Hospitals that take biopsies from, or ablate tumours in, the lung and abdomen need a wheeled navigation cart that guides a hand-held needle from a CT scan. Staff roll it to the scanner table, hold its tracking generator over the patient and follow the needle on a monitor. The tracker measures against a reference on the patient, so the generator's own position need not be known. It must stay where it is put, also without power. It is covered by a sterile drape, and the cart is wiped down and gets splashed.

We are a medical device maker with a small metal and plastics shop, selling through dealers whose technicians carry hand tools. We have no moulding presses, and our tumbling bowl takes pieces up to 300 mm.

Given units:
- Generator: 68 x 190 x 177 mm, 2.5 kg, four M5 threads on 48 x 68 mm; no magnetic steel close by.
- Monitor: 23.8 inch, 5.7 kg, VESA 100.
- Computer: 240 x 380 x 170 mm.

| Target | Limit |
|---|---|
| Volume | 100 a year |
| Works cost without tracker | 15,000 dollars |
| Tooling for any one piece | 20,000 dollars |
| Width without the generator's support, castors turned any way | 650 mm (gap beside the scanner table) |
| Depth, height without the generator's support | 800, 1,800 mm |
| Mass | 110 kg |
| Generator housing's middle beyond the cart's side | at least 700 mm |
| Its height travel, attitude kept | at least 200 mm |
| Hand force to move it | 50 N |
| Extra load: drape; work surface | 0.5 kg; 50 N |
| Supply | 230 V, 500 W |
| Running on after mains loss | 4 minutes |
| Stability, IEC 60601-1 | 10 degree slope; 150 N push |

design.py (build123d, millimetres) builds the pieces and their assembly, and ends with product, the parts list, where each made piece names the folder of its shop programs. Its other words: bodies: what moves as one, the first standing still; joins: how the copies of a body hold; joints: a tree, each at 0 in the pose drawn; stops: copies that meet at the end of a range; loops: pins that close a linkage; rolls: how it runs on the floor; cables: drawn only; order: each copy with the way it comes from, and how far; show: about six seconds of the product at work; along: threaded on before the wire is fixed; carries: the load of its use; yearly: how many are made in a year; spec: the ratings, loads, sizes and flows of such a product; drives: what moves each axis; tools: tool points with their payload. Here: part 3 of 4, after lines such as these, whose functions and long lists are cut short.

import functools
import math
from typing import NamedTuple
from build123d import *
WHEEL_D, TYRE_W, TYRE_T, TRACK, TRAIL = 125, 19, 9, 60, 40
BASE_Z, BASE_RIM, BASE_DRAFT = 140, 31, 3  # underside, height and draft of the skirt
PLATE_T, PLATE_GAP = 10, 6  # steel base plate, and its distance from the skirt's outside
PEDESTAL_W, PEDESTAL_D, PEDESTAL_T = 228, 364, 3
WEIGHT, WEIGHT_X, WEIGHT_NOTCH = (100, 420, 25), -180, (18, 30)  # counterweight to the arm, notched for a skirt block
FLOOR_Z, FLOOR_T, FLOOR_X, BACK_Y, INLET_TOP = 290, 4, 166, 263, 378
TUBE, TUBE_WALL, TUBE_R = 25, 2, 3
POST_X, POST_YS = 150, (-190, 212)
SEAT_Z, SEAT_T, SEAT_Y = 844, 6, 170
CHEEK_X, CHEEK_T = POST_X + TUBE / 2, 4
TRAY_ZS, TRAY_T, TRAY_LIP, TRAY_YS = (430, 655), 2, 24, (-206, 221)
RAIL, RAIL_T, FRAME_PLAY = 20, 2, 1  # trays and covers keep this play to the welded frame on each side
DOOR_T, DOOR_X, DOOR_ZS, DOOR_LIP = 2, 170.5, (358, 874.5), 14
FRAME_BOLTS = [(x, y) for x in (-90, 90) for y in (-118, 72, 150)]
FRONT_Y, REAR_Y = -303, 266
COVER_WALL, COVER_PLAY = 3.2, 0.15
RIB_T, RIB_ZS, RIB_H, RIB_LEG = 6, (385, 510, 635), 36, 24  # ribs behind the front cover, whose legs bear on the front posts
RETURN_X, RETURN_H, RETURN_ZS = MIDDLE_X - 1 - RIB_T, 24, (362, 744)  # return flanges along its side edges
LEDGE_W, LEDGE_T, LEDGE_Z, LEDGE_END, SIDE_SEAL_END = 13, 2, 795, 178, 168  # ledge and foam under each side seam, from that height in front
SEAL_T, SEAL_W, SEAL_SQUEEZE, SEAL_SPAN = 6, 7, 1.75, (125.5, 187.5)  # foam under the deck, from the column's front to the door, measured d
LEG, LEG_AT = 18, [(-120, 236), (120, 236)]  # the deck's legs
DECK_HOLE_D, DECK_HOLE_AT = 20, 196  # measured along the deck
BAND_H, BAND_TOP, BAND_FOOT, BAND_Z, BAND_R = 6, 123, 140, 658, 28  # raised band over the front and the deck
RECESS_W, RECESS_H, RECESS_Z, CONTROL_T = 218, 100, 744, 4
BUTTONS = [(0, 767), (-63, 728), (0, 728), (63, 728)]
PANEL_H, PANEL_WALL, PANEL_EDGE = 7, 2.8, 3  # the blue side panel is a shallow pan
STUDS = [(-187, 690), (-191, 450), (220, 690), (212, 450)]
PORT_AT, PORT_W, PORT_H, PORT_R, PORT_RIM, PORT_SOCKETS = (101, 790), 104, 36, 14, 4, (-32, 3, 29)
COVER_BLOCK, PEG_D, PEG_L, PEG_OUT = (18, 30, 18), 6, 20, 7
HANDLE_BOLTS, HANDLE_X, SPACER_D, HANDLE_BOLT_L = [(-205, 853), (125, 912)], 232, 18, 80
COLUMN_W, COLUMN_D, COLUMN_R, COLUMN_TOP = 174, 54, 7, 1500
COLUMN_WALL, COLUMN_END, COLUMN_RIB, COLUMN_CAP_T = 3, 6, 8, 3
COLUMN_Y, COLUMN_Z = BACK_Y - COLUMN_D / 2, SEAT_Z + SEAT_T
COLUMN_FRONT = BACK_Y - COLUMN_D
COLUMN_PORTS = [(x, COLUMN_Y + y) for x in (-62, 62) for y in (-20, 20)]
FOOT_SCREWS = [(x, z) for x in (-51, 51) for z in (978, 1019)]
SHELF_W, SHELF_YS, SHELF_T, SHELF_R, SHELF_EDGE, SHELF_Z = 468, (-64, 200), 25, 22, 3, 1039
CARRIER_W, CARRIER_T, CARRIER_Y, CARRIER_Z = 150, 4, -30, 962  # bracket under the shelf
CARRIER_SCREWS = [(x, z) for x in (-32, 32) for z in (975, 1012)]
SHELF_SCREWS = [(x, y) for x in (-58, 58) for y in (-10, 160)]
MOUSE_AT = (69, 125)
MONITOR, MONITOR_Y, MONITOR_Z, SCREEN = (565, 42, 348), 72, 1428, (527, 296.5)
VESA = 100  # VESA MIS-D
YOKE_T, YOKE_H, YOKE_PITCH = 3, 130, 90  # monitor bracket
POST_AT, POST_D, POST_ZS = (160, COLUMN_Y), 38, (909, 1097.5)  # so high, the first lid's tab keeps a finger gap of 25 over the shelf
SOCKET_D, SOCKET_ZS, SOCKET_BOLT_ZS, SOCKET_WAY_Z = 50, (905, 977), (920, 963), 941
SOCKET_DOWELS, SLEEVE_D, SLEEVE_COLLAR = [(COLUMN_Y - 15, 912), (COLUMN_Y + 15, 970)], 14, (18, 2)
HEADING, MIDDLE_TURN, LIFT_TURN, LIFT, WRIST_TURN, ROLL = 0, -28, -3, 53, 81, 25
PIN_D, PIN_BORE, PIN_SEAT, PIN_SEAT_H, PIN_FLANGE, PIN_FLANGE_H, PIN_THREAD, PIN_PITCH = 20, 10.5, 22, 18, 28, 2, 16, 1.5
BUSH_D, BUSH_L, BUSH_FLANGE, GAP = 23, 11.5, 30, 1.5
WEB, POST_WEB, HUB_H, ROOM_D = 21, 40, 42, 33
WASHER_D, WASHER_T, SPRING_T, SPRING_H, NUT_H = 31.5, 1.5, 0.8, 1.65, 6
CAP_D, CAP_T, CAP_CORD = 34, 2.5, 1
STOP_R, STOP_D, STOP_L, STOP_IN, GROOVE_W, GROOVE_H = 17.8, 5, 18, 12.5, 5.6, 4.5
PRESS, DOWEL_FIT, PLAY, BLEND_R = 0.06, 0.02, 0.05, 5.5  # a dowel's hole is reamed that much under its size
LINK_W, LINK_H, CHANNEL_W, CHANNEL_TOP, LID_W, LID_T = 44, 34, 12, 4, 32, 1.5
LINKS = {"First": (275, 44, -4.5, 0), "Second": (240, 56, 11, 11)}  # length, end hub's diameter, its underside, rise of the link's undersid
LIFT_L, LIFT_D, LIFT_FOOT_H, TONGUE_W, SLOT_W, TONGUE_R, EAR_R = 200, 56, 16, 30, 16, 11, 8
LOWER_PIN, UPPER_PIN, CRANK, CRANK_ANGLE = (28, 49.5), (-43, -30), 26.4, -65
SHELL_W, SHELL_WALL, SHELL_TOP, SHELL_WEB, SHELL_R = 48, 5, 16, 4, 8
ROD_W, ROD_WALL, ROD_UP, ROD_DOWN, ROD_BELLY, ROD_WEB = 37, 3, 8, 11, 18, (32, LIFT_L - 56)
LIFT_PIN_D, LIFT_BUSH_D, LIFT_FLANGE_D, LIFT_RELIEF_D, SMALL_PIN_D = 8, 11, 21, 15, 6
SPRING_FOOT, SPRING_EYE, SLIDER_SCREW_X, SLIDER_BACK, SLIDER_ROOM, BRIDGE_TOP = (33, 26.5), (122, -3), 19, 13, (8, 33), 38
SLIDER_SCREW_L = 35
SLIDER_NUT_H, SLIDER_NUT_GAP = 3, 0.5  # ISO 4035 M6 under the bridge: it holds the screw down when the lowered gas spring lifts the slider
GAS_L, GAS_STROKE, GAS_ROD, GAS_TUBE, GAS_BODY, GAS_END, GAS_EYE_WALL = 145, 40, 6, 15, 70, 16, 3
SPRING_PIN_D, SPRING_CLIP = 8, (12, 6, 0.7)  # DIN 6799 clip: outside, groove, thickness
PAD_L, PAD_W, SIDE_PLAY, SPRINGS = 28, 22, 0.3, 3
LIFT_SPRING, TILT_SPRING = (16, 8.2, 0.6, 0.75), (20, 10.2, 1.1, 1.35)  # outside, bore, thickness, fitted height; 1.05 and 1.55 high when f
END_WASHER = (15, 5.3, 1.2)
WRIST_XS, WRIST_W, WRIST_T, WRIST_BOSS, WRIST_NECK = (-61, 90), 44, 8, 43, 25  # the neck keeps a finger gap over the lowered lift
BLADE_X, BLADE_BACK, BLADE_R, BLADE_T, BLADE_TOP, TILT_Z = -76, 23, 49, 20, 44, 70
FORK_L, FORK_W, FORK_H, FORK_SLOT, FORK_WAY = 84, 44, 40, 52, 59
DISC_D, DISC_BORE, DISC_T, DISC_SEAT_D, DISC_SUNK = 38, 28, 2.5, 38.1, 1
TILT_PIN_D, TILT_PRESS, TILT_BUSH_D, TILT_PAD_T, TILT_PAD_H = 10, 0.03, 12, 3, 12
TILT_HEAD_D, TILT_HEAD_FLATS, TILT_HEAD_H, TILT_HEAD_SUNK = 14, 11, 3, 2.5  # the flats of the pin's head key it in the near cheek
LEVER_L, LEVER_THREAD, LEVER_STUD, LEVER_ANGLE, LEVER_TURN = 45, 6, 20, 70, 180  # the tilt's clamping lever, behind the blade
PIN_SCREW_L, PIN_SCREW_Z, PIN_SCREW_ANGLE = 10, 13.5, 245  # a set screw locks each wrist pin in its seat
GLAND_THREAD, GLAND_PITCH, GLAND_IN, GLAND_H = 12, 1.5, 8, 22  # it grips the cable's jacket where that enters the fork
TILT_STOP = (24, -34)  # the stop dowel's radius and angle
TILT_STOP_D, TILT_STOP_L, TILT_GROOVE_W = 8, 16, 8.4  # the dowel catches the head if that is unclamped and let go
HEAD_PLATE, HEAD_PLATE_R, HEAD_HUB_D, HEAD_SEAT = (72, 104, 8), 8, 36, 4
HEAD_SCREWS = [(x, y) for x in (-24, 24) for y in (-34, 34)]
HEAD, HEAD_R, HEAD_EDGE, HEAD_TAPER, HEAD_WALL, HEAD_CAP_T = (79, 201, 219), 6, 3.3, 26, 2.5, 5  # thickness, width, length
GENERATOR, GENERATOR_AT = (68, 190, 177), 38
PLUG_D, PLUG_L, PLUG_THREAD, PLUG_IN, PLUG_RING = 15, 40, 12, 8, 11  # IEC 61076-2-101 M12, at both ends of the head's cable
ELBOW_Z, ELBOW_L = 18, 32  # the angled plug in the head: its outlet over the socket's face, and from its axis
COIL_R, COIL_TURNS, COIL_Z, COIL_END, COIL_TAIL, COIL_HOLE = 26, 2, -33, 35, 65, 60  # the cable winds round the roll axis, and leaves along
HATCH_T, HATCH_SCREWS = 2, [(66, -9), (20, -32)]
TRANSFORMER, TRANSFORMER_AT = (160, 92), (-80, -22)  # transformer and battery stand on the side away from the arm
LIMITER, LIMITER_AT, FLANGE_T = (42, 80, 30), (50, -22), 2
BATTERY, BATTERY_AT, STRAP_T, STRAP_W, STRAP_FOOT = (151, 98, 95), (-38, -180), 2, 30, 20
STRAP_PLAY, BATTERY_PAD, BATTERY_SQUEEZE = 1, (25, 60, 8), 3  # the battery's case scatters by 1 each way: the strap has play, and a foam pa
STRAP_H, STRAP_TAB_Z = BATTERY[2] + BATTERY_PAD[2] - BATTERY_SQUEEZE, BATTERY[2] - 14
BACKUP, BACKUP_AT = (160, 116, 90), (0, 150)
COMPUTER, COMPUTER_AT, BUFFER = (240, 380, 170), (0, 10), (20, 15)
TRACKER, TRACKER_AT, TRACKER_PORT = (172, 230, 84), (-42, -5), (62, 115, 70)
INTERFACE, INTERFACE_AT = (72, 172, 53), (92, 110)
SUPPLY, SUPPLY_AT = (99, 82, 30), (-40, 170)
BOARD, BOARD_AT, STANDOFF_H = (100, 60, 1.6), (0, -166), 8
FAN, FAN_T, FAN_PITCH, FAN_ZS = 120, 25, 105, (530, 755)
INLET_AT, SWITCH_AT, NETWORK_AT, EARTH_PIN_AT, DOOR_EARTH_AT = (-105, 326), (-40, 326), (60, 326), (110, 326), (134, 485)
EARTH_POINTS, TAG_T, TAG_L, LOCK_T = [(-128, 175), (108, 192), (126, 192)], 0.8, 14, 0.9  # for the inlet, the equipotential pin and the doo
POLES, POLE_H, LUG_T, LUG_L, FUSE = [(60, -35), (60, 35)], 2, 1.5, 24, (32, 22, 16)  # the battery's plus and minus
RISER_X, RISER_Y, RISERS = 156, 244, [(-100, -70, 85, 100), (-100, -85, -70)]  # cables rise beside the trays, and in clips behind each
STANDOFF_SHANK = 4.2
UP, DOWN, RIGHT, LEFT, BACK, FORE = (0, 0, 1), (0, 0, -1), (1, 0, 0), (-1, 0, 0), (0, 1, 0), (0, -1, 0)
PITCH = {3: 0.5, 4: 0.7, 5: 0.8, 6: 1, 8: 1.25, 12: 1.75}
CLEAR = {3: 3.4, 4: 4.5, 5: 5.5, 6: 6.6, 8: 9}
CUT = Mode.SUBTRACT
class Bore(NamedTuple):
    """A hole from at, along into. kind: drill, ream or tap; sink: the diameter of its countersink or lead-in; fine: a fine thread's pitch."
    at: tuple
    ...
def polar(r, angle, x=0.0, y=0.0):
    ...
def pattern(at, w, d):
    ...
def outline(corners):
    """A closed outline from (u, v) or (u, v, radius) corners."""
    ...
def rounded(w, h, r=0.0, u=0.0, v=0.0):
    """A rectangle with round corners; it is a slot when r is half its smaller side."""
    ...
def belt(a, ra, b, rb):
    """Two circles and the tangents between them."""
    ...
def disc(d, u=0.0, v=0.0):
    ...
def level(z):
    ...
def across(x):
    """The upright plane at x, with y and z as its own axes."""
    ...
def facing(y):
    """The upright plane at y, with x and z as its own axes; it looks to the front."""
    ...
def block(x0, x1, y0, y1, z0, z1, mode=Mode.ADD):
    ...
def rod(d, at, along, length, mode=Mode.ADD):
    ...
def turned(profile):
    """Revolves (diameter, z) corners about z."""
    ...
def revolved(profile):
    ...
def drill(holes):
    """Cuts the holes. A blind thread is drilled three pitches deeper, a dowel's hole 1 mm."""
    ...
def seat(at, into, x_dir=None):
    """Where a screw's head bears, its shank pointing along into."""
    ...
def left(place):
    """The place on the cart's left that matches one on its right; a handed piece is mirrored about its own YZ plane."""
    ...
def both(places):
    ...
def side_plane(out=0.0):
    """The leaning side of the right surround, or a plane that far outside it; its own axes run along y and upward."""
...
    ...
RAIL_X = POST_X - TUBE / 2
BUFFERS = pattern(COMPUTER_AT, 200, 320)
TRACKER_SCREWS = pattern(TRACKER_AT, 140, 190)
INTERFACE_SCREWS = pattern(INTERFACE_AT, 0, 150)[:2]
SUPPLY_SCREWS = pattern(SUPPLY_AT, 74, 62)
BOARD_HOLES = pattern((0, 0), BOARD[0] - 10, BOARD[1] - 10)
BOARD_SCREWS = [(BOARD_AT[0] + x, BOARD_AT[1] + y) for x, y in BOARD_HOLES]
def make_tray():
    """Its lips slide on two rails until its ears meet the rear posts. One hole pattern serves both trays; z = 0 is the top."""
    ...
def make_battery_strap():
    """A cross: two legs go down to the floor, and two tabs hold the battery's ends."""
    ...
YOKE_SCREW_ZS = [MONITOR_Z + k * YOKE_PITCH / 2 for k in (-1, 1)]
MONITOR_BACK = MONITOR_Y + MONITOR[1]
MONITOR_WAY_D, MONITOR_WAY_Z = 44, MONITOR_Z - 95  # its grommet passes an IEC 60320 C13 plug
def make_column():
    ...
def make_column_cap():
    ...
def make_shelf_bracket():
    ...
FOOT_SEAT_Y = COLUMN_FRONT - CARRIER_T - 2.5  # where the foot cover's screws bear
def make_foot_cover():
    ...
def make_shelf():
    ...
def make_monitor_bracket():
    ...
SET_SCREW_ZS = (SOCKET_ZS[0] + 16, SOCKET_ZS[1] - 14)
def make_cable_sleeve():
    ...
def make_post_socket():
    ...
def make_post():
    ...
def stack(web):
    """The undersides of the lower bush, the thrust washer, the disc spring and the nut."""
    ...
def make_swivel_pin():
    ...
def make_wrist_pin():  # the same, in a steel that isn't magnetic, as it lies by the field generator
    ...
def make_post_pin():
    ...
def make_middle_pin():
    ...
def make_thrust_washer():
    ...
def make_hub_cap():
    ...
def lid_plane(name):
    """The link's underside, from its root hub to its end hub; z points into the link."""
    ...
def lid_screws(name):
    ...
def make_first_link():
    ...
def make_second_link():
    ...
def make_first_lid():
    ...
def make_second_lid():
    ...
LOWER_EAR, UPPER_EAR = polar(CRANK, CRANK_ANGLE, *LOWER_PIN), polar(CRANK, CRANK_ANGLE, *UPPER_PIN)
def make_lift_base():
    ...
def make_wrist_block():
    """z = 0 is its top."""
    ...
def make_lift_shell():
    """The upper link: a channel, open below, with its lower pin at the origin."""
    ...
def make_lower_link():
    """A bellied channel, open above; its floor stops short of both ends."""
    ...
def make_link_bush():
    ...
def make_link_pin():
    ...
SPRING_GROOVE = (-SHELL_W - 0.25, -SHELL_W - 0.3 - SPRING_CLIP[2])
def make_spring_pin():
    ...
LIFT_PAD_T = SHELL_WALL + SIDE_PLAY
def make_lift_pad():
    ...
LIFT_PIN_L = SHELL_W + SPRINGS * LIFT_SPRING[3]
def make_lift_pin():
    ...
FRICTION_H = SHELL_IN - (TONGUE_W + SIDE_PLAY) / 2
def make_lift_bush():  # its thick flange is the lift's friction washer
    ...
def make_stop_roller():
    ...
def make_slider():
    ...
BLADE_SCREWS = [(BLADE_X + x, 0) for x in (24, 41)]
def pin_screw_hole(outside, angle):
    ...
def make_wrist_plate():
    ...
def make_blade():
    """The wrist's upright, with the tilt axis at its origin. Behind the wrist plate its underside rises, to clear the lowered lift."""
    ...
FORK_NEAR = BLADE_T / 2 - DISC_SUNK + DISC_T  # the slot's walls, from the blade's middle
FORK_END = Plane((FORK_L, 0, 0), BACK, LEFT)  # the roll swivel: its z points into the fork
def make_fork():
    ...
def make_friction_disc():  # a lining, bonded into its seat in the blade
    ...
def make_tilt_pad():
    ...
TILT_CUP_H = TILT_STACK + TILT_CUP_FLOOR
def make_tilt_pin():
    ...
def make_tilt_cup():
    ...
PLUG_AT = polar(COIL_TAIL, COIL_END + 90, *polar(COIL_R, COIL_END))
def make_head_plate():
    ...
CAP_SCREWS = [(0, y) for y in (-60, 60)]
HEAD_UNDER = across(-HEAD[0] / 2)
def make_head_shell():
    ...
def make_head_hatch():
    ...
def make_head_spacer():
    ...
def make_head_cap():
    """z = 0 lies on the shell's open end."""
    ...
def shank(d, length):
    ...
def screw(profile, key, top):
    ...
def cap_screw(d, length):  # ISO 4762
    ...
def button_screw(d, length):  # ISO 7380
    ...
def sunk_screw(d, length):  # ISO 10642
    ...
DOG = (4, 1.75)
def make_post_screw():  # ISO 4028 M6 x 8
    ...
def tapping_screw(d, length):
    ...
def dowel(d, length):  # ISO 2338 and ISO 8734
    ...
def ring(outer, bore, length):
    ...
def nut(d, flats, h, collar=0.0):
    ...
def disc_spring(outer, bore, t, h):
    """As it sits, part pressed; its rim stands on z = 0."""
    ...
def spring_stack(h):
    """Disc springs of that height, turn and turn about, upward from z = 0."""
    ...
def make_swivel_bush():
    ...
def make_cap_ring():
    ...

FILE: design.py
def make_edge_clip():
    """Its jaws grip a tray's rear edge, and the cable snaps in from behind; the origin is the cable's middle, level with the tray's top."""
    edge = TRAY_YS[1] - RISER_Y
    with BuildPart() as p:
        extrude(level(1.2) * (disc(10.4) + rounded(8, 8 - edge, 0, 0, edge / 2 - 4)), -TRAY_T - 2.4)
        block(-5, 5, edge - 9, edge, 0.05 - TRAY_T, -0.05, CUT)
        rod(7.6, (0, 0, 2), DOWN, 6, CUT)
        block(-1.8, 1.8, 0, 6, -4, 2, CUT)
    return p.part


def make_spring_clip():  # DIN 6799
    outer, groove, t = SPRING_CLIP
    with BuildPart() as p:
        add(ring(*SPRING_CLIP))
        extrude(rounded(outer, groove - 0.8, 0, outer / 2), t, mode=CUT)
    return p.part


def make_pin_screw():  # ISO 4026
    return screw([*shank(4, PIN_SCREW_L), (4, 0), (0, 0)], 2, 0)


def make_cable_gland():
    with BuildPart() as p:
        add(nut(GLAND_THREAD, 15, 3.5))
        turned([(6.5, -GLAND_IN), (GLAND_THREAD, -GLAND_IN), (GLAND_THREAD, 5.5), (16.7, 5.5), (16.7, 16), (GLAND_THREAD, GLAND_H), (6.5, GLAND_H)])
    return p.part


def make_tilt_lever():
    """Its seat lies on z = 0, and its handle rises toward +x."""
    with BuildPart() as p:
        extrude(Plane.XZ * outline([(0, 10), (LEVER_L, 23, 2), (LEVER_L, 30, 2), (0, 18)]), 4, both=True)
        turned([*shank(LEVER_THREAD, LEVER_STUD), (LEVER_THREAD, 0), (10, 0), (10, 4), (14, 4), (13, 21, 1), (0, 21)])
    return p.part


def make_swivel_nut():  # DIN 70852
    with BuildPart() as p:
        turned([(PIN_THREAD, 0), (28, 0), (28, NUT_H - 1.4), (23, NUT_H), (PIN_THREAD, NUT_H)])
        with PolarLocations(14, 4):
            Box(4.6, 5.5, 2 * NUT_H, mode=CUT)
    return p.part


def grommet(hole, t, skin=0.0):
    bore = [(hole - 4, 1 - skin), (0, 1 - skin), (0, 1), (hole - 4, 1)] if skin else []
    return revolved([*bore, (hole - 4, 2), (hole + 4, 2, 0.8), (hole + 4, 0), (hole, 0), (hole, -t), (hole + 2, -t), (hole - 0.5, -t - 3), (hole - 4, -t - 3)])


def make_hole_plug():
    with BuildPart() as p:
        turned([(0, 1.6), (17, 1.6), (19, 0.6), (19, 0), (15.9, 0), (15.9, -COLUMN_END), (16.6, -COLUMN_END), (15, -COLUMN_END - 3), (14, -COLUMN_END - 3), (14, 0), (0, 0)])
        extrude([Rot(0, 0, a) * rounded(20, 2) for a in (0, 60, 120)], -2 * COLUMN_END, mode=CUT)
    return p.part


def make_tube_plug():
    with BuildPart() as p:
        extrude(rounded(TUBE - 0.4, TUBE - 0.4, TUBE_R), 2)
        extrude(rounded(TUBE - 2 * TUBE_WALL, TUBE - 2 * TUBE_WALL, TUBE_R - TUBE_WALL), -12)
        extrude(rounded(TUBE - 8, TUBE - 8, 1), -12, mode=CUT)
    return p.part


def gas_eye(x, way, pin):
    rod(pin + 2 * GAS_EYE_WALL, (x, -3, 0), BACK, 6)
    block(*sorted((x, x + way * GAS_END)), -3, 3, -4.5, 4.5)
    rod(pin + 0.1, (x, -3, 0), BACK, 6, CUT)


def make_gas_tube():
    with BuildPart() as p:
        rod(GAS_TUBE, (GAS_END, 0, 0), RIGHT, GAS_BODY)
        fillet(p.edges().filter_by(GeomType.CIRCLE), 2)
        rod(GAS_ROD + 0.2, (GAS_END + GAS_BODY, 0, 0), LEFT, GAS_BODY - 6, CUT)
        gas_eye(0, 1, SPRING_PIN_D)
    return p.part


def make_gas_rod():
    with BuildPart() as p:
        rod(GAS_ROD, (-GAS_END, 0, 0), LEFT, GAS_L - 2 * GAS_END - 8 - GAS_STROKE)
        gas_eye(0, -1, SMALL_PIN_D)
    return p.part


# ---- Bought units

AXLE = (0, -TRAIL, WHEEL_D / 2 - BASE_Z)  # from the castor's mounting face
HUB_D = WHEEL_D - 2 * TYRE_T


def make_castor_stem():
    with BuildPart() as p:
        turned([(0, 25), (10, 25), (12, 24), (12, 0), (46, 0), (46, -4), (18, -4), (18, -40), (0, -40)])
        block(-20.5, 20.5, -25, 25, -40, 25, Mode.INTERSECT)  # flats for a thin spanner
    return p.part


def make_castor_body():
    half = (TRACK - TYRE_W) / 2 - 1
    with BuildPart() as p:
        turned([(0, -4), (50, -4), (50, -17), (2 * half, -21), (2 * half, -62), (0, -62)])
        extrude(across(0) * outline([(-TRAIL - 57, AXLE[2] - 6), (-TRAIL - 57, -19, 55), (0, -19), (0, AXLE[2] - 30, 25), (-TRAIL - 48, AXLE[2] - 44, 30)]), half - 1, both=True)
        extrude(level(AXLE[2] + 4) * outline([(-half, -TRAIL - 50), (-half, -TRAIL - 64), (-38, -TRAIL - 64), (-38, -TRAIL - 73, 6), (38, -TRAIL - 73, 6), (38, -TRAIL - 64), (half, -TRAIL - 64), (half, -TRAIL - 50)]), 5)  # the brake's pedal is drawn fixed
        block(-7, 7, -TRAIL - 62, -TRAIL - 40, AXLE[2] - 26, AXLE[2] + 4)
        rod(10, (-TRACK / 2 - 5, *AXLE[1:]), RIGHT, TRACK + 10)
        rod(18.1, (0, 0, -4), DOWN, 36.2, CUT)
    return p.part


def make_castor_wheel():
    w = TYRE_W / 2
    return revolved([(10.1, -w), (HUB_D, -w), (HUB_D, w), (HUB_D - 8, w + 1.5), (44, w + 3.5), (42, w + 2.5), (0, w + 3), (0, 5.2), (10.1, 5.2)])


def make_castor_tyre():
    w = TYRE_W / 2
    return revolved([(HUB_D, -w), (WHEEL_D, -w, 5), (WHEEL_D, w, 5), (HUB_D, w)])


def make_monitor_case():
    w, d, h = MONITOR
    with BuildPart() as p:
        extrude(Plane.XZ * rounded(w, h, 9), -d)
        chamfer(p.faces().filter_by(Axis.Y).edges(), 2.5)
        extrude(Plane.XZ * rounded(*SCREEN), -1, mode=CUT)
        extrude(facing(1) * rounded(SCREEN[0] + 10, SCREEN[1] + 10), -3, mode=CUT)  # the glass lies behind the bezel
        drill([Bore((x, d, z), FORE, 4, 10, blind=True) for x, z in pattern((0, 0), VESA, VESA)])
        extrude([facing(d) * rounded(4, 50, 2, k * x, 110) for k in (-1, 1) for x in range(120, 241, 10)], 3, mode=CUT)  # vents
    return p.part


def make_screen():
    with BuildPart() as p:
        extrude(facing(1) * rounded(SCREEN[0] + 6, SCREEN[1] + 6), -3)
    return p.part


def make_mouse():
    with BuildPart() as p:
        loft([level(z) * rounded(w, d, w / 2 - 1, 0, y) for z, w, d, y in ((0, 58, 102, 0), (8, 60, 104, 0), (19, 52, 88, -2), (28, 34, 58, -5), (32, 14, 24, -7))])
    return p.part


def unit(size, at=(0, 0), holes=(), d=4, vents=0):
    """A boxed unit with tapped holes in its underside and slots in its sides."""
    w, depth, h = size
    with BuildPart() as p:
        extrude(rounded(w, depth, 4), h)
        if vents:
            slots = [rounded(4, 0.6 * h, 2, (k - (vents - 1) / 2) * 9, h / 2) for k in range(vents)]
            extrude([across(x) * s for x in (-w / 2, w / 2) for s in slots], 1.5, both=True, mode=CUT)
        if holes:
            drill([Bore((x - at[0], y - at[1], 0), UP, d, 2 * d, blind=True) for x, y in holes])
    return p.part

def threads(at, holes, d):
    return [thread(False, d, PITCH[d], (x - at[0], y - at[1], 0), (x - at[0], y - at[1], 2 * d)) for x, y in holes]


def thread(male, d, pitch, start, end):
    return {"male": male, "d": d, "pitch": pitch, "from": list(start), "to": list(end)}


def make_computer():
    _, d, h = COMPUTER
    ports = [(30, 22, 85, 40), (16, 14, 85, 90), (16, 7, -85, 120), *((13, 6, -85, z) for z in (90, 75, 60)), (9, 7, -85, 40)]  # C14, RJ45, DisplayPort, USB-A, remote power switch
    with BuildPart() as p:
        add(unit(COMPUTER, COMPUTER_AT, BUFFERS, 6, 14))
        extrude([facing(d / 2) * rounded(a, b, 0, x, z) for a, b, x, z in ports], 3, mode=CUT)
        rod(110, (0, d / 2, h / 2), FORE, 2, CUT)
    return p.part


def make_tracker_unit():
    with BuildPart() as p:
        add(unit(TRACKER, TRACKER_AT, TRACKER_SCREWS, 4, 12))
        rod(PLUG_THREAD, TRACKER_PORT, FORE, PLUG_IN + 1, CUT)
    return p.part


PLUG_NOSE = [(0, -PLUG_IN), (PLUG_THREAD, -PLUG_IN), (PLUG_THREAD, 0), (PLUG_D, 0), (PLUG_D, PLUG_RING), (PLUG_D - 1, PLUG_RING)]


def make_cable_plug():
    return revolved([*PLUG_NOSE, (PLUG_D - 1, PLUG_L - 12), (8, PLUG_L), (0, PLUG_L)])


def make_head_plug():
    with BuildPart() as p:
        turned([*PLUG_NOSE, (PLUG_D - 1, ELBOW_Z + 7, 1), (0, ELBOW_Z + 7)])
        rod(11, (0, 0, ELBOW_Z), RIGHT, ELBOW_L - 10)
        rod(8, (0, 0, ELBOW_Z), RIGHT, ELBOW_L)
    return p.part


def make_backup_unit():
    _, d, h = BACKUP
    with BuildPart() as p:
        add(unit(BACKUP, vents=10))
        extrude(rounded(130, d + 26, 4), FLANGE_T)
        drill([Bore((x - BACKUP_AT[0], y - BACKUP_AT[1], 0), UP, CLEAR[4], FLANGE_T) for x, y in BACKUP_SCREWS])
        extrude(level(h) * rounded(8.5, 8, 0, -70, 40), -3, mode=CUT)  # USB-B
        extrude(facing(d / 2) * rounded(9, 7, 0, SWITCH_AT[0], SWITCH_AT[1] - FLOOR_TOP), 3, mode=CUT)  # remote on/off
    return p.part


def make_inrush_limiter():
    with BuildPart() as p:
        add(unit(LIMITER, vents=6))
        extrude(rounded(LIMITER[0] - 12, LIMITER[1] + 26, 4), FLANGE_T)
        drill([Bore((0, y - LIMITER_AT[1], 0), UP, CLEAR[4], FLANGE_T) for _, y in LIMITER_SCREWS])
    return p.part


def make_battery():
    w, d, h = BATTERY
    with BuildPart() as p:
        extrude(rounded(w, d, 3), h)
        fillet(p.faces().sort_by(Axis.Z)[-1].edges(), 2.5)
        extrude([level(h) * disc(12, *at) for at in POLES], POLE_H)
        drill([Bore((*at, h + POLE_H), DOWN, 5, 9, blind=True) for at in POLES])
    return p.part


def make_battery_pad():
    """As it sits, squeezed between the battery and its strap."""
    with BuildPart() as p:
        extrude(level(BATTERY[2]) * rounded(*BATTERY_PAD[:2]), STRAP_H - BATTERY[2])
    return p.part


def lug_palm():
    extrude(belt((0, 0), 5.5, (10, 0), 4), LUG_T)
    rod(5.3, (0, 0, 0), UP, LUG_T, CUT)


def make_battery_lug():
    with BuildPart() as p:
        lug_palm()
        rod(8, (10, 0, 4.5), RIGHT, LUG_L - 10)
    return p.part


def make_battery_fuse():
    with BuildPart() as p:
        lug_palm()
        extrude(rounded(*FUSE[:2], 3, 10 + FUSE[0] / 2), FUSE[2])
    return p.part


def make_transformer():
    d, h = TRANSFORMER
    return revolved([(8.5, 0), (d, 0, 18), (d, h - 2, 18), (112, h - 2), (110, h), (8.5, h)])


def make_buffer():
    d, h = BUFFER
    return revolved([(6, 0), (d, 0), (d, h), (6, h), (6, h + 10), (0, h + 10), (0, 8), (6, 8)])


def make_fan_frame():
    with BuildPart() as p:
        extrude(rounded(FAN, FAN, 7), FAN_T)
        extrude(level(4) * rounded(2 * FAN, 2 * FAN), FAN_T - 8, mode=CUT)
        rod(FAN - 1, (0, 0, 0), UP, FAN_T)
        rod(FAN - 4.4, (0, 0, 0), UP, FAN_T, CUT)
        rod(42, (0, 0, 0), UP, 3.4)
        extrude([Rot(0, 0, a) * rounded(FAN - 2, 4) for a in (45, 135)], 3.4)
        rod(3, (0, 0, 0), UP, 18)
        drill([Bore((*at, 0), UP, 4.3, FAN_T) for at in pattern((0, 0), FAN_PITCH, FAN_PITCH)])
    return p.part


def make_fan_rotor():
    with BuildPart() as p:
        turned([(3, 4), (42, 4), (42, FAN_T - 1, 3), (0, FAN_T - 1), (0, 18), (3, 18)])
        with Locations((0, 0, 14)), PolarLocations(37, 7):
            Box(35, 26, 1.2, rotation=(38, 0, 0))
    return p.part


def make_inlet():
    """IEC 60320 C14 with its fuse drawer."""
    with BuildPart() as p:
        extrude([rounded(31, 51.5, 2), rounded(50, 12, 6)], 3)
        extrude(rounded(27, 47, 2), -28)
        extrude(level(3) * outline([(-12, -21.5), (12, -21.5), (12, -10), (7, -5.5), (-7, -5.5), (-12, -10)]), -17, mode=CUT)
        for x, y in ((-7, -15.5), (7, -15.5), (0, -11.5)):
            block(x - 1, x + 1, y - 2, y + 2, -14, 0)
        block(-9, 9, 8, 20, 3, 7)
        drill([Bore((x, 0, 3), DOWN, CLEAR[3], 3) for x in (-20, 20)])
    return p.part


def panel_part(head, h, barrel, length, mouth, deep):
    """A round panel part: a head on z = 0, a threaded barrel below, and a mouth."""
    return revolved([(0, -length), (barrel, -length), (barrel, 0), (head, 0), (head, h - 0.6), (head - 1.2, h), (mouth, h), (mouth, h - deep), (0, h - deep)])


def make_earth_pin():  # DIN 42801
    return revolved([(0, -12), (6, -12), (6, 0), (14, 0), (14, 3), (6, 3), (6, 15), (4, 17), (0, 17)])


def make_earth_tag():
    with BuildPart() as p:
        extrude(belt((0, 0), 4, (0, TAG_L), 2.5), TAG_T)
        rod(4.3, (0, 0, 0), UP, TAG_T, CUT)
    return p.part


def make_panel_board():
    with BuildPart() as p:
        extrude(rounded(*BOARD[:2]), BOARD[2])
        drill([Bore((*at, 0), UP, 3.2, BOARD[2]) for at in BOARD_HOLES])
    return p.part


def make_generator():
    t, w, length = GENERATOR
    with BuildPart() as p:
        extrude(rounded(t, w, 5), -length)
        drill([Bore((*PLUG_AT, 0), DOWN, PLUG_THREAD, PLUG_IN + 1, blind=True)])
        drill([Bore((*at, 0), DOWN, 5, 15, blind=True) for at in HEAD_SCREWS] + [Bore((*at, -length), UP, 4, 8, blind=True) for at in CAP_SCREWS])
    return p.part


# ---- Where things stand

def swivel_over(name, turn):
    length, _, under, _ = LINKS[name]
    return Pos(length, 0, under + HUB_H + GAP) * Rot(0, 0, turn)


def in_plane(point, y=0.0):
    return Pos(point[0], y, point[1])


A1 = Pos(*POST_AT, POST_ZS[1] + GAP) * Rot(0, 0, HEADING)
A2 = A1 * swivel_over("First", MIDDLE_TURN)
A3 = A2 * swivel_over("Second", LIFT_TURN)
SHELL = A3 * in_plane(LOWER_PIN) * Rot(0, -LIFT, 0)
LOWER_LINK = A3 * in_plane(LOWER_EAR) * Rot(0, -LIFT, 0)
BLOCK = SHELL * Pos(LIFT_L, 0, 0) * Rot(0, LIFT, 0) * in_plane(UPPER_PIN).inverse()
A5 = BLOCK * Pos(0, 0, GAP) * Rot(0, 0, WRIST_TURN)
A6 = A5 * Pos(BLADE_X, 0, WRIST_NECK + TILT_Z)
A7 = A6 * FORK_END.location
HEAD_PLATE_AT = A7 * Pos(0, 0, -GAP) * Rot(0, 0, -90 - ROLL)
HEAD_AT = HEAD_PLATE_AT * Pos(0, 0, -HEAD_PLATE[2])
SWIVELS = [(A1, POST_WEB), (A2, WEB), (A3, WEB), (A5, WEB), (A7, WEB)]
FLIP = Rot(180, 0, 0)
BUSH_AT = [place for at, web in SWIVELS for place in (at * Pos(0, 0, -GAP), at * Pos(0, 0, -GAP - web) * FLIP)]

FOOT_EYE, HEAD_EYE = (A3 * in_plane(SPRING_FOOT)).position, (SHELL * in_plane(SPRING_EYE)).position
GAS_WAY, GAS_FITTED = (FOOT_EYE - HEAD_EYE).normalized(), (FOOT_EYE - HEAD_EYE).length
GAS = Plane(HEAD_EYE, GAS_WAY, GAS_WAY.cross(Plane(A3).y_dir)).location
LIFT_PINS = [A3 * in_plane(LOWER_PIN), BLOCK * in_plane(UPPER_PIN)]
LIFT_EARS = [A3 * in_plane(LOWER_EAR), BLOCK * in_plane(UPPER_EAR)]


def flanks(y):
    """The near and the far flank at that distance from the arm's middle, each with z pointing out."""
    return [seat((0, -y, 0), BACK, RIGHT), seat((0, y, 0), FORE, RIGHT)]


CASTOR_AT = [Pos(*at, BASE_Z) for at in CASTORS]
WHEELS = [c * Pos(AXLE) * seat((k * TRACK / 2, 0, 0), (-k, 0, 0)) for c in CASTOR_AT for k in (-1, 1)]
SIDE = side_plane().location
PORT = SIDE * Pos(*PORT_AT, PANEL_H)
CONTROL = facing(FRONT_Y - BAND_H + COVER_WALL + CONTROL_T).location * Pos(0, RECESS_Z)
FANS = [seat((0, BACK_Y, z), BACK, RIGHT) for z in FAN_ZS]
COMPUTER_Z, UPPER_TRAY = TRAY_ZS[0] + BUFFER[1], TRAY_ZS[1]
POSTS = [(x, y) for x in (POST_X, -POST_X) for y in POST_YS]
LEDGES = both([Pos(CHEEK_X + CHEEK_T + LEDGE_W / 2, 0, 0)])
BOARD_Z = UPPER_TRAY - TRAY_T + STANDOFF_H
POLE_Z = FLOOR_TOP + BATTERY[2] + POLE_H
LUGS = [Pos(*BATTERY_AT, POLE_Z) * Pos(at) * Rot(0, 0, turn) for at, turn in zip(POLES, (0, 90))]
EARTHS = [*(Pos(*at, FLOOR_TOP) for at in EARTH_POINTS), seat((DOOR_EARTH_AT[0], BACK_Y, DOOR_EARTH_AT[1]), BACK, LEFT)]
CAPS = [*(at * Pos(0, 0, LINK_H) * FLIP for at in (A1, A2)), *(at * Pos(0, 0, -GAP - HUB_H) for at in (A2, A3, A5))]
LIFT_PADS = [SHELL * Pos(x, 0, 0) * flanks(TONGUE_W / 2 + FRICTION_H)[1] for x in (0, LIFT_L)]
LIFT_HEADS = [at * flanks((SHELL_W - SIDE_PLAY) / 2)[0] for at in LIFT_PINS]  # the springs draw the shell's near wall onto its flanges
LIFT_ENDS = [at * Pos(0, 0, -LIFT_PIN_L) * FLIP for at in LIFT_HEADS]
SPRING_PIN_AT = SHELL * in_plane(SPRING_EYE) * flanks((SHELL_W - SIDE_PLAY) / 2)[0]
TILT_PAD, TILT_HEAD = A6 * flanks(FORK_NEAR)[1], A6 * flanks(FORK_W / 2 - TILT_HEAD_SUNK)[0]
LEVER = TILT_PAD * Pos(0, 0, TILT_PAD_H + TILT_CUP_H) * Rot(0, 0, -LEVER_ANGLE)
PIN_SCREWS = [at * seat(*pin_screw_hole((PIN_SEAT + PRESS) / 2 + PIN_SCREW_L, angle)[:2]) for at, angle in ((A5, PIN_SCREW_ANGLE), (A7, 180))]
PLUGS = [Pos(*TRACKER_AT, UPPER_TRAY) * seat(TRACKER_PORT, FORE), HEAD_AT * Pos(*PLUG_AT, -GENERATOR_AT) * Rot(0, 0, COIL_END - 90)]
COIL = HEAD_AT * Rot(0, 0, COIL_END)  # the cable leaves it along y


def rear(at, y=BACK_Y):
    return seat((at[0], y, at[1]), FORE, LEFT)


if __name__ == "__main__":
    stem, body, wheel, tyre, bush = make_castor_stem(), make_castor_body(), make_castor_wheel(), make_castor_tyre(), make_swivel_bush()

    def at_each(part, places):
        return [place * part for place in places]

    assembly = Compound(children=[
        Pos(0, 0, BASE_Z) * make_base_plate(),  # Base plate-1
        Pos(WEIGHT_X, 0, BASE_Z + PLATE_T) * make_counterweight(),  # Counterweight-1
        make_pedestal_bridge(),  # Pedestal bridge-1
        *at_each(make_pedestal_end(), [Pos(0, y + PEDESTAL_T / 2, BASE_Z + PLATE_T) * Rot(90, 0, 0) for y in (6 - PEDESTAL_D / 2, PEDESTAL_D / 2 - 6)]),  # Pedestal end
        *at_each(stem, CASTOR_AT),  # Castor stem
        *at_each(body, CASTOR_AT),  # Castor body
        *at_each(wheel, WHEELS),  # Castor wheel
        *at_each(tyre, WHEELS),  # Castor tyre
        make_base_cover(),  # Base cover-1
        *at_each(make_skirt_block(), skirt_blocks()),  # Skirt block
        *at_each(tapping_screw(4.2, 22), [seat((*h.at[:2], BASE_Z), UP) for h in base_plate_holes()]),  # Skirt screw
        make_floor(),  # Floor-1
        *at_each(make_frame_post(), [Pos(*at, FLOOR_TOP) for at in POSTS]),  # Frame post
        Pos(-CROSS_L / 2, POST_YS[0], SEAT_Z - TUBE) * Rot(0, 90, 0) * make_cross_tube(),  # Cross tube-1
        *at_each(make_tube_plug(), [Pos(*at, SEAT_Z) for at in POSTS[::2]]),  # Tube plug
        Pos(0, 0, SEAT_Z) * make_column_seat(),  # Column seat-1
        *at_each(make_cheek(), [across(x).location for x in (CHEEK_X, -CHEEK_X - CHEEK_T)]),  # Cheek
        *at_each(make_upper_bracket(), [Pos(0, y) * Rot(0, 0, 180 * (x < 0)) for x, y in POSTS]),  # Upper bracket
        *at_each(make_lower_bracket(), [Pos(0, y) * Rot(0, 0, 180 * (x < 0)) for x, y in POSTS]),  # Lower bracket
        *at_each(make_shoulder_tab(), [tab_plane().location, left(tab_plane().location) * Rot(0, 0, 180)]),  # Shoulder tab
        *at_each(make_seam_ledge(), LEDGES),  # Seam ledge
        *at_each(make_side_seal(), LEDGES),  # Side seal
        *at_each(make_tray_rail(), [Pos(k * RAIL_X, sum(POST_YS) / 2, z - TRAY_LIP - RAIL_T) * Rot(0, 0, 180 * (k > 0)) for z in TRAY_ZS for k in (1, -1)]),  # Tray rail
        *at_each(cap_screw(8, 20), [seat((*at, FLOOR_TOP), DOWN) for at in FRAME_BOLTS]),  # Frame bolt
        *at_each(nut(8, 13, 6.8, 2.4), [seat((*at, FLOOR_Z - PEDESTAL_T), UP) for at in FRAME_BOLTS + [TRANSFORMER_AT]]),  # Frame nut
        Pos(*TRANSFORMER_AT, FLOOR_TOP) * make_transformer(),  # Transformer-1
        seat((*TRANSFORMER_AT, FLOOR_TOP + TRANSFORMER[1]), DOWN) * cap_screw(8, 110),  # Transformer bolt-1
        Pos(*BATTERY_AT, FLOOR_TOP) * make_battery(),  # Battery-1
        Pos(*BATTERY_AT, FLOOR_TOP) * make_battery_strap(),  # Battery strap-1
        Pos(*BATTERY_AT, FLOOR_TOP) * make_battery_pad(),  # Battery pad-1
        Pos(*BACKUP_AT, FLOOR_TOP) * make_backup_unit(),  # Backup unit-1
        Pos(*LIMITER_AT, FLOOR_TOP) * make_inrush_limiter(),  # Inrush limiter-1
        *at_each(cap_screw(4, 6), [seat((*at, FLOOR_TOP + STRAP_T), DOWN) for at in FLOOR_SCREWS]),  # Floor screw
        LUGS[0] * make_battery_fuse(),  # Battery fuse-1
        LUGS[1] * make_battery_lug(),  # Battery lug-1
        *at_each(cap_screw(5, 8), [at * Pos(0, 0, LUG_T) for at in LUGS]),  # Pole screw
        *at_each(make_earth_tag(), EARTHS),  # Earth tag
        *at_each(ring(7.6, 4.1, LOCK_T), [at * Pos(0, 0, TAG_T) for at in EARTHS]),  # Earth washer
        *at_each(cap_screw(4, 6), [at * Pos(0, 0, TAG_T + LOCK_T) for at in EARTHS[:-1]]),  # Earth screw
        rear(DOOR_EARTH_AT, BACK_Y + DOOR_T) * button_screw(4, 8),  # Door earth screw-1
        EARTHS[-1] * Pos(0, 0, TAG_T + LOCK_T) * nut(4, 7, 3.2),  # Door earth nut-1
        rear(INLET_AT) * make_inlet(),  # Mains inlet-1
        *at_each(button_screw(3, 8), [rear(at, BACK_Y + 3) for at in INLET_SCREWS]),  # Inlet screw
        rear(SWITCH_AT) * panel_part(25, 2.2, 22, 30, 17, 0.5),  # Main switch-1
        rear(SWITCH_AT, BACK_Y - FLOOR_T - 3) * nut(22, 25, 3),  # Main switch nut-1
        rear(NETWORK_AT) * panel_part(27, 3, 22, 26, 15, 14),  # Network socket-1
        rear(NETWORK_AT, BACK_Y - FLOOR_T - 3) * nut(22, 25, 3),  # Network nut-1
        rear(EARTH_PIN_AT) * make_earth_pin(),  # Earth pin-1
        rear(EARTH_PIN_AT, BACK_Y - FLOOR_T - 5.2) * nut(6, 10, 5.2),  # Earth nut-1
        *at_each(make_tray(), [Pos(0, 0, z) for z in TRAY_ZS]),  # Tray
        *at_each(button_screw(4, 8), [rear((x, z), POST_BACK + TRAY_T) for z in TRAY_SCREW_ZS for x in (POST_X, -POST_X)]),  # Tray screw
        *at_each(make_edge_clip(), [Pos(x, RISER_Y, z) for z, xs in zip(TRAY_ZS, RISERS) for x in xs]),  # Edge clip
        Pos(*COMPUTER_AT, COMPUTER_Z) * make_computer(),  # Computer-1
        *at_each(make_buffer(), [Pos(*at, TRAY_ZS[0]) for at in BUFFERS]),  # Buffer
        *at_each(button_screw(6, 8), [seat((*at, TRAY_ZS[0] - TRAY_T), UP) for at in BUFFERS]),  # Buffer screw
        Pos(*TRACKER_AT, UPPER_TRAY) * make_tracker_unit(),  # Tracker unit-1
        Pos(*INTERFACE_AT, UPPER_TRAY) * unit(INTERFACE, INTERFACE_AT, INTERFACE_SCREWS),  # Sensor interface-1
        *at_each(button_screw(4, 8), [seat((*at, UPPER_TRAY - TRAY_T), UP) for at in TRACKER_SCREWS + INTERFACE_SCREWS]),  # Unit screw
        Pos(*SUPPLY_AT, UPPER_TRAY) * unit(SUPPLY, SUPPLY_AT, SUPPLY_SCREWS, 3, 7),  # Power supply-1
        *at_each(button_screw(3, 6), [seat((*at, UPPER_TRAY - TRAY_T), UP) for at in SUPPLY_SCREWS]),  # Supply screw
        *at_each(ring(STANDOFF_SHANK, 3, STANDOFF_H), [Pos(*at, UPPER_TRAY - TRAY_T) for at in BOARD_SCREWS]),  # Standoff
        Pos(*BOARD_AT, BOARD_Z) * make_panel_board(),  # Panel board-1
        *at_each(button_screw(3, 6), [seat((*at, BOARD_Z + BOARD[2]), DOWN) for at in BOARD_SCREWS]),  # Board screw
        make_door(),  # Door-1
        *at_each(button_screw(4, 8), [rear(at, BACK_Y + DOOR_T) for at in DOOR_SCREWS]),  # Door screw
        *at_each(make_fan_frame(), FANS),  # Fan frame
        *at_each(make_fan_rotor(), FANS),  # Fan rotor
        *at_each(tapping_screw(5.5, 13), [rear(at, BACK_Y + DOOR_T) for z in FAN_ZS for at in pattern((0, z), FAN_PITCH, FAN_PITCH)]),  # Fan screw
        make_front_cover(),  # Front cover-1
        *at_each(make_cover_rib(), [Pos(0, FRONT_IN, z - RIB_T / 2) for z in RIB_ZS]),  # Cover rib
        *at_each(make_cover_flange(), [across(x).location * Pos(FRONT_IN, RETURN_ZS[0]) for x in (RETURN_X, -RETURN_X - RIB_T)]),  # Cover flange
        *at_each(button_screw(4, 8), [s.location for s in low_screws()]),  # Front screw
        CONTROL * make_control_panel(),  # Control panel-1
        *at_each(panel_part(25, 2.2, 22, 30, 17, 0.5), [CONTROL * Pos(x, z - RECESS_Z, CONTROL_T) for x, z in BUTTONS]),  # Button
        *at_each(nut(22, 25, 3), [CONTROL * Pos(x, z - RECESS_Z, -3) for x, z in BUTTONS]),  # Button nut
        make_deck(),  # Deck-1
        seat(DECK_HOLE.at, DECK_HOLE.into) * grommet(DECK_HOLE_D, COVER_WALL, 0.8),  # Deck grommet-1
        make_seam_tape(),  # Seam tape-1
        DECK_UNDER.offset(-SEAL_T).location * make_deck_seal(),  # Deck seal-1
        *at_each(make_deck_leg(), [Pos(*at, COLUMN_Z) for at in LEG_AT]),  # Deck leg
        *at_each(make_cover_block(), both(cover_blocks())),  # Cover block
        *at_each(dowel(PEG_D, PEG_L), both([seat((q.X + PEG_OUT, q.Y, q.Z), RIGHT) for q in cover_pegs()])),  # Cover peg
        *at_each(tapping_screw(4.2, 19), [seat((*at, SEAT_Z), UP) for at in LEG_AT]),  # Block screw
        make_right_surround(),  # Right surround-1
        make_left_surround(),  # Left surround-1
        *at_each(button_screw(4, 8), both([*(SIDE * Pos(at) for at in bracket_screws()), *(s.location for s in slope_screws())])),  # Surround screw
        *at_each(grommet(12, COVER_WALL), both([SIDE * Pos(at) for at in STUDS])),  # Grommet
        SIDE * make_right_panel(),  # Right panel-1
        left(SIDE) * make_left_panel(),  # Left panel-1
        *at_each(make_panel_stud(), both([SIDE * Pos(*at, PANEL_H - PANEL_WALL) * FLIP for at in STUDS])),  # Panel stud
        PORT * make_port_plate(),  # Port plate-1
        PORT * Pos(0, 0, -PANEL_H - COVER_WALL - BACKING_T) * make_port_backing(),  # Port backing-1
        *at_each(panel_part(15.5, 1.5, 12, 20, 10, 8), [PORT * Pos(u, 0, PORT_FACE - PORT_DEEP) for u in PORT_SOCKETS]),  # Sensor socket
        *at_each(nut(12, 14, 2.5), [PORT * Pos(u, 0, -PANEL_H - COVER_WALL - BACKING_T - 2.5) for u in PORT_SOCKETS]),  # Socket nut
        make_right_handle(),  # Right handle-1
        make_left_handle(),  # Left handle-1
        *at_each(make_handle_spacer(), both([seat((CHEEK_X + CHEEK_T, *at), LEFT) for at in HANDLE_BOLTS])),  # Handle spacer
        *at_each(cap_screw(8, HANDLE_BOLT_L), both([seat((CHEEK_X, *at), RIGHT) for at in HANDLE_BOLTS])),  # Handle bolt
        make_column(),  # Column-1
        *at_each(cap_screw(6, 20), [seat((*at, SEAT_Z), UP) for at in COLUMN_PORTS]),  # Column bolt
        Pos(0, 0, COLUMN_TOP) * make_column_cap(),  # Column cap-1
        *at_each(button_screw(6, 12), [seat((*at, COLUMN_TOP + COLUMN_CAP_T), DOWN) for at in COLUMN_PORTS]),  # Column screw
        *at_each(make_hole_plug(), [seat((-COLUMN_W / 2, COLUMN_Y, z), RIGHT) for z in SOCKET_BOLT_ZS]),  # Hole plug
        seat((0, COLUMN_FRONT, MONITOR_WAY_Z), BACK) * grommet(MONITOR_WAY_D, COLUMN_WALL),  # Cable grommet-1
        make_shelf_bracket(),  # Shelf bracket-1
        *at_each(button_screw(6, 12), [seat((x, COLUMN_FRONT - CARRIER_T, z), BACK) for x, z in CARRIER_SCREWS]),  # Bracket screw
        make_foot_cover(),  # Foot cover-1
        *at_each(button_screw(3, 6), [seat((x, FOOT_SEAT_Y, z), BACK) for x, z in FOOT_SCREWS]),  # Foot screw
        Pos(0, 0, SHELF_Z) * make_shelf(),  # Shelf-1
        *at_each(revolved([(5, 0), (6, 0), (6, -8), (5, -8)]), [seat((*at, SHELF_Z), UP) for at in SHELF_SCREWS]),  # Shelf insert
        *at_each(button_screw(5, 12), [seat((*at, SHELF_Z - CARRIER_T), UP) for at in SHELF_SCREWS]),  # Shelf screw
        Pos(*MOUSE_AT, SHELF_Z + SHELF_T) * make_mouse(),  # Mouse-1
        make_monitor_bracket(),  # Monitor bracket-1
        *at_each(button_screw(6, 10), both([seat((COLUMN_W / 2 + YOKE_T, COLUMN_Y, z), LEFT) for z in YOKE_SCREW_ZS])),  # Monitor screw
        Pos(0, MONITOR_Y, MONITOR_Z) * make_monitor_case(),  # Monitor case-1
        Pos(0, MONITOR_Y, MONITOR_Z) * make_screen(),  # Screen-1
        *at_each(cap_screw(4, 10), [rear(at, MONITOR_BACK + YOKE_T) for at in pattern((0, MONITOR_Z), VESA, VESA)]),  # VESA screw
        make_post_socket(),  # Post socket-1
        *at_each(cap_screw(8, 20), [seat((COLUMN_W / 2 - COLUMN_END, COLUMN_Y, z), RIGHT) for z in SOCKET_BOLT_ZS]),  # Socket bolt
        *at_each(dowel(6, 14), [seat((COLUMN_W / 2 - COLUMN_END, *at), LEFT) for at in SOCKET_DOWELS]),  # Socket dowel
        seat((COLUMN_W / 2 + SLEEVE_COLLAR[1], COLUMN_Y, SOCKET_WAY_Z), RIGHT) * make_cable_sleeve(),  # Cable sleeve-1

        *at_each(make_post_screw(), [rear((POST_AT[0], z), COLUMN_Y + (POST_D - PLAY) / 2 + 8 - DOG[1]) for z in SET_SCREW_ZS]),  # Post screw
        Pos(*POST_AT, POST_ZS[1]) * make_post(),  # Post-1
        A1 * make_post_pin(),  # Post pin-1
        A2 * make_middle_pin(),  # Middle pin-1
        A3 * make_swivel_pin(),  # Swivel pin-1
        *at_each(make_wrist_pin(), [A5, A7]),  # Wrist pin
        *at_each(bush, BUSH_AT[:6]),  # Swivel bush
        *at_each(make_swivel_bush(), BUSH_AT[6:]),  # Wrist bush
        *at_each(make_thrust_washer(), [at * Pos(0, 0, stack(web)[1]) for at, web in SWIVELS]),  # Thrust washer
        *at_each(disc_spring(WASHER_D, 16.3, SPRING_T, SPRING_H), [at * Pos(0, 0, stack(web)[1]) * FLIP for at, web in SWIVELS]),  # Disc spring
        *at_each(make_swivel_nut(), [at * Pos(0, 0, stack(web)[2]) * FLIP for at, web in SWIVELS]),  # Swivel nut
        *at_each(dowel(STOP_D, STOP_L), [at * Pos(STOP_R, 0, STOP_IN - STOP_L) for at in (A5, A7)]),  # Wrist dowel
        *at_each(make_hub_cap(), CAPS[:2]),  # Top cap
        *at_each(make_hub_cap(), CAPS[2:]),  # Bottom cap
        *at_each(make_cap_ring(), [at * Pos(0, 0, CAP_T / 2) for at in CAPS]),  # Cap ring
        A1 * make_first_link(),  # First link-1
        A1 * lid_plane("First").location * make_first_lid(),  # First lid-1
        A2 * make_second_link(),  # Second link-1
        A2 * lid_plane("Second").location * make_second_lid(),  # Second lid-1
        *at_each(button_screw(3, 8), [at * lid_plane(name).location * seat((*u, 0), UP) for at, name in ((A1, "First"), (A2, "Second")) for u in lid_screws(name)]),  # Lid screw
        A3 * make_lift_base(),  # Lift base-1
        A3 * in_plane(SPRING_FOOT) * make_slider(),  # Slider-1
        A3 * in_plane(SPRING_FOOT, -7) * Rot(-90, 0, 0) * dowel(SMALL_PIN_D, 14),  # Slider pin-1
        A3 * seat((SLIDER_SCREW_X, 0, BRIDGE_TOP), DOWN) * cap_screw(6, SLIDER_SCREW_L),  # Balance screw-1
        A3 * Pos(SLIDER_SCREW_X, 0, SLIDER_ROOM[1] - SLIDER_NUT_GAP - SLIDER_NUT_H) * nut(6, 10, SLIDER_NUT_H),  # Balance nut-1
        GAS * make_gas_tube(),  # Gas spring tube-1
        GAS * Pos(GAS_FITTED, 0, 0) * make_gas_rod(),  # Gas spring rod-1
        SHELL * Pos(0, SIDE_PLAY / 2, 0) * make_lift_shell(),  # Lift shell-1
        SPRING_PIN_AT * make_spring_pin(),  # Spring pin-1
        SPRING_PIN_AT * Pos(0, 0, SPRING_GROOVE[1]) * make_spring_clip(),  # Spring clip-1
        *at_each(make_stop_roller(), [SHELL * in_plane(SPRING_EYE) * f for f in flanks(3.2)]),  # Stop roller
        *at_each(make_lift_bush(), [at * f for at in LIFT_PINS for f in flanks(TONGUE_W / 2)]),  # Lift bush
        *at_each(make_lift_pin(), LIFT_HEADS),  # Lift pin
        *at_each(make_lift_pad(), LIFT_PADS),  # Lift pad
        *at_each(ring(*END_WASHER), LIFT_ENDS),  # Lift washer
        *at_each(disc_spring(*LIFT_SPRING), [at * Pos(0, 0, LIFT_PAD_T) * place for at in LIFT_PADS for place in spring_stack(LIFT_SPRING[3])]),  # Lift spring
        *at_each(button_screw(5, 12), [at * Pos(0, 0, END_WASHER[2]) for at in LIFT_ENDS]),  # Lift screw
        LOWER_LINK * make_lower_link(),  # Lower link-1
        *at_each(make_link_bush(), [at * f for at in LIFT_EARS for f in flanks(ROD_W / 2 - ROD_WALL)]),  # Link bush
        *at_each(make_link_pin(), [at * f for at in LIFT_EARS for f in flanks(TONGUE_W / 2)]),  # Link pin
        BLOCK * make_wrist_block(),  # Wrist block-1
        A5 * make_wrist_plate(),  # Wrist plate-1
        A6 * make_blade(),  # Blade-1
        *at_each(sunk_screw(6, 20), [A5 * seat((*at, WRIST_NECK), UP) for at in BLADE_SCREWS]),  # Blade screw
        A6 * flanks(-BLADE_T / 2)[0] * ring(TILT_BUSH_D, TILT_PIN_D + 0.04, BLADE_T),  # Tilt bush-1
        *at_each(make_friction_disc(), [A6 * f for f in flanks(BLADE_T / 2 - DISC_SUNK)]),  # Friction disc
        A6 * make_fork(),  # Fork-1
        TILT_PAD * make_tilt_pad(),  # Tilt pad-1
        TILT_HEAD * make_tilt_pin(),  # Tilt pin-1
        *at_each(disc_spring(*TILT_SPRING), [TILT_PAD * Pos(0, 0, TILT_PAD_H) * place for place in spring_stack(TILT_SPRING[3])]),  # Tilt spring
        TILT_PAD * Pos(0, 0, TILT_PAD_H) * make_tilt_cup(),  # Tilt cup-1
        LEVER * make_tilt_lever(),  # Tilt lever-1
        *at_each(make_pin_screw(), PIN_SCREWS),  # Pin screw
        A6 * in_plane(polar(*TILT_STOP)) * flanks(FORK_W / 2 - TILT_STOP_L)[0] * dowel(TILT_STOP_D, TILT_STOP_L),  # Tilt dowel-1
        A6 * Pos(FORK_WAY, 0, 0) * flanks(FORK_W / 2)[1] * make_cable_gland(),  # Cable gland-1
        HEAD_PLATE_AT * make_head_plate(),  # Head plate-1
        HEAD_AT * make_head_shell(),  # Head shell-1
        HEAD_AT * Pos(0, 0, -GENERATOR_AT) * make_generator(),  # Field generator-1
        PLUGS[0] * make_cable_plug(),  # Cable plug-1
        PLUGS[1] * make_head_plug(),  # Head plug-1
        HEAD_AT * HEAD_UNDER.location * make_head_hatch(),  # Head hatch-1
        *at_each(tapping_screw(2.9, 9.5), [HEAD_AT * seat((-HEAD[0] / 2, *at), RIGHT) for at in HATCH_SCREWS]),  # Hatch screw
        *at_each(make_head_spacer(), [HEAD_AT * Pos(*at, -GENERATOR_AT) for at in HEAD_SCREWS]),  # Head spacer
        *at_each(cap_screw(5, 55), [HEAD_PLATE_AT * Pos(*at, -HEAD_SEAT) for at in HEAD_SCREWS]),  # Head screw
        HEAD_AT * Pos(0, 0, -HEAD[2]) * make_head_cap(),  # Head cap-1
        *at_each(button_screw(4, 12), [HEAD_AT * seat((*at, 3 - HEAD[2] - HEAD_CAP_T), UP) for at in CAP_SCREWS]),  # Head cap screw
    ])


# ---- The product

GREY, BLUE, WHITE, STEEL = "#cfd0d4 paint", "#5c6c86 paint", "#ececee plastic", "#8f9296 paint"
S235, ALU, INOX, A4, POM = "mild steel S235", "aluminium 6061-T6", "stainless steel 303", "stainless steel 316", "acetal (POM)"
MADE = {
    (S235, STEEL): ["Base plate", "Counterweight", "Pedestal bridge", "Pedestal end", "Floor", "Frame post", "Cross tube", "Column seat", "Cheek", "Upper bracket", "Lower bracket", "Shoulder tab", "Seam ledge", "Tray rail"],
    (S235, GREY): ["Shelf bracket"],
    ("steel DC01", "black paint"): ["Battery strap"],
    ("aluminium 5052-H32", "aluminium"): ["Tray"],
    ("ABS", "#c6c7cb paint"): ["Base cover"],
    ("ABS", GREY): ["Right surround", "Left surround", "Shelf", "Head hatch"],
    ("ABS", BLUE): ["Front cover", "Deck", "Control panel", "Right panel", "Left panel"],
    ("ABS", WHITE): ["Skirt block", "Cover block", "Cover rib", "Cover flange", "Deck leg", "Panel stud"],
    ("foam", "black rubber"): ["Deck seal"],  # closed-cell EPDM
    ("aluminium A356", GREY): ["Right handle", "Left handle"],
    ("aluminium 6063-T6", GREY): ["Column"],
    ("aluminium 5052-H32", GREY): ["Door", "Column cap", "Monitor bracket", "First lid", "Second lid"],
    ("aluminium 7075-T6", GREY): ["First link", "Second link"],
    (ALU, GREY): ["Post socket", "Lift base", "Lift shell", "Lower link", "Wrist block", "Wrist plate", "Blade", "Fork", "Head plate"],
    (ALU, "anodised aluminium"): ["Port plate", "Handle spacer"],
    (ALU, "aluminium"): ["Head spacer"],
    (INOX, "stainless steel"): ["Post", "Wrist pin", "Lift pad", "Tilt pad", "Tilt pin", "Lift pin", "Spring pin", "Link pin"],
    ("stainless steel 420", "stainless steel"): ["Post pin", "Middle pin", "Swivel pin"],  # bar as sold, tempered to a yield of 600 MPa
    ("stainless steel 304", "stainless steel"): ["Thrust washer", "Port backing"],
    (POM, "#cfd0d4 plastic"): ["Top cap", "Lift bush", "Stop roller"],
    (POM, "black plastic"): ["Bottom cap", "Cable sleeve"],
    ("phenolic laminate", "#4a3626 plastic"): ["Friction disc"],
    ("brass C360", "brass"): ["Slider", "Tilt cup"],
    ("phosphor bronze", "bronze"): ["Link bush"],
    ("PA12", GREY): ["Head shell", "Head cap"],
    ("PA12", "#a9aaae paint"): ["Foot cover"],
    ("FR4", "green plastic"): ["Panel board"],
}
STANDARD = {
    "ISO7040 M8": ["Frame nut"], "ISO4032 M6": ["Earth nut"], "ISO4032 M4": ["Door earth nut"], "ISO4035 M6": ["Balance nut"], "ORING 32x1": ["Cap ring"],
    "STANDOFF M3x8": ["Standoff"], "INSERT M5x8": ["Shelf insert"],
    "TAPPING 4.2x22": ["Skirt screw"], "TAPPING 4.2x19": ["Block screw"], "TAPPING 5.5x13": ["Fan screw"], "ISO10642 M6x20": ["Blade screw"],
    "ISO4762 M4x10": ["VESA screw"], "ISO4762 M4x6": ["Floor screw", "Earth screw"], "ISO4762 M5x8": ["Pole screw"], "ISO4762 M5x55": ["Head screw"],
    "ISO4762 M6x20": ["Column bolt"], "ISO4762 M8x20": ["Frame bolt", "Socket bolt"],
    f"ISO4762 M8x{HANDLE_BOLT_L}": ["Handle bolt"], "ISO4762 M8x110": ["Transformer bolt"],
    "ISO7380 M3x6": ["Supply screw", "Board screw", "Foot screw"], "ISO7380 M3x8": ["Inlet screw", "Lid screw"],
    "ISO7380 M4x8": ["Unit screw", "Tray screw", "Door screw", "Door earth screw", "Front screw", "Surround screw"], "ISO7380 M4x12": ["Head cap screw"], "ISO7380 M5x12": ["Shelf screw", "Lift screw"],
    "ISO7380 M6x8": ["Buffer screw"], "ISO7380 M6x10": ["Monitor screw"], "ISO7380 M6x12": ["Column screw", "Bracket screw"],
    "ISO2338 6x14": ["Slider pin", "Socket dowel"], f"ISO2338 {PEG_D}x{PEG_L}": ["Cover peg"],
    f"DIN6799 {SPRING_CLIP[1]}": ["Spring clip"], f"GLAND M{GLAND_THREAD}": ["Cable gland"], f"ISO4026 M4x{PIN_SCREW_L}": ["Pin screw"], "TAPPING 2.9x9.5": ["Hatch screw"],
}


def bought(name, material, finish, grams, *tapped, **more):
    return {"bought": name, "material": material, "finish": finish, "grams": grams, **({"threads": list(tapped)} if tapped else {}), **more}


def barrel(d, length):
    return thread(True, d, 1, (0, 0, 0), (0, 0, -length))


def in_nut(d, h):
    return thread(False, d, 1, (0, 0, 0), (0, 0, h))


CASTOR = "medical twin-wheel castor 125, M12 x 25, total lock, 100 kg"
SCREEN_UNIT = "medical monitor 23.8 inch, 230 V 45 W, VESA 100"
FAN_UNIT = "axial fan 120 x 120 x 25, 12 V 3.6 W, 135 m3/h"
GAS_UNIT = "A4 stainless gas spring 6/15 with eyes of 8 and 6, stroke 40, length 145, 360 N"
BUTTON, SOCKET, NETWORK = "sealed push button, M22, momentary, IP65, 24 V 2 A", "push-pull sensor socket, 8 pins, M12", "RJ45 panel coupler, M22"
MAIN_SWITCH = "sealed latching push switch, M22, on-off, IP65, 24 V 2 A"
UNITS = {
    "Castor stem": bought(CASTOR, S235, "#b4b5b9 paint", 190, thread(True, 12, 1.75, (0, 0, 0), (0, 0, 25))),
    "Castor body": bought(CASTOR, "PA6", "#d9dadd plastic", 330),
    "Castor wheel": bought(CASTOR, "PA6", "#cfd0d4 plastic", 130),
    "Castor tyre": bought(CASTOR, "polyurethane", "#303033 plastic", 70),
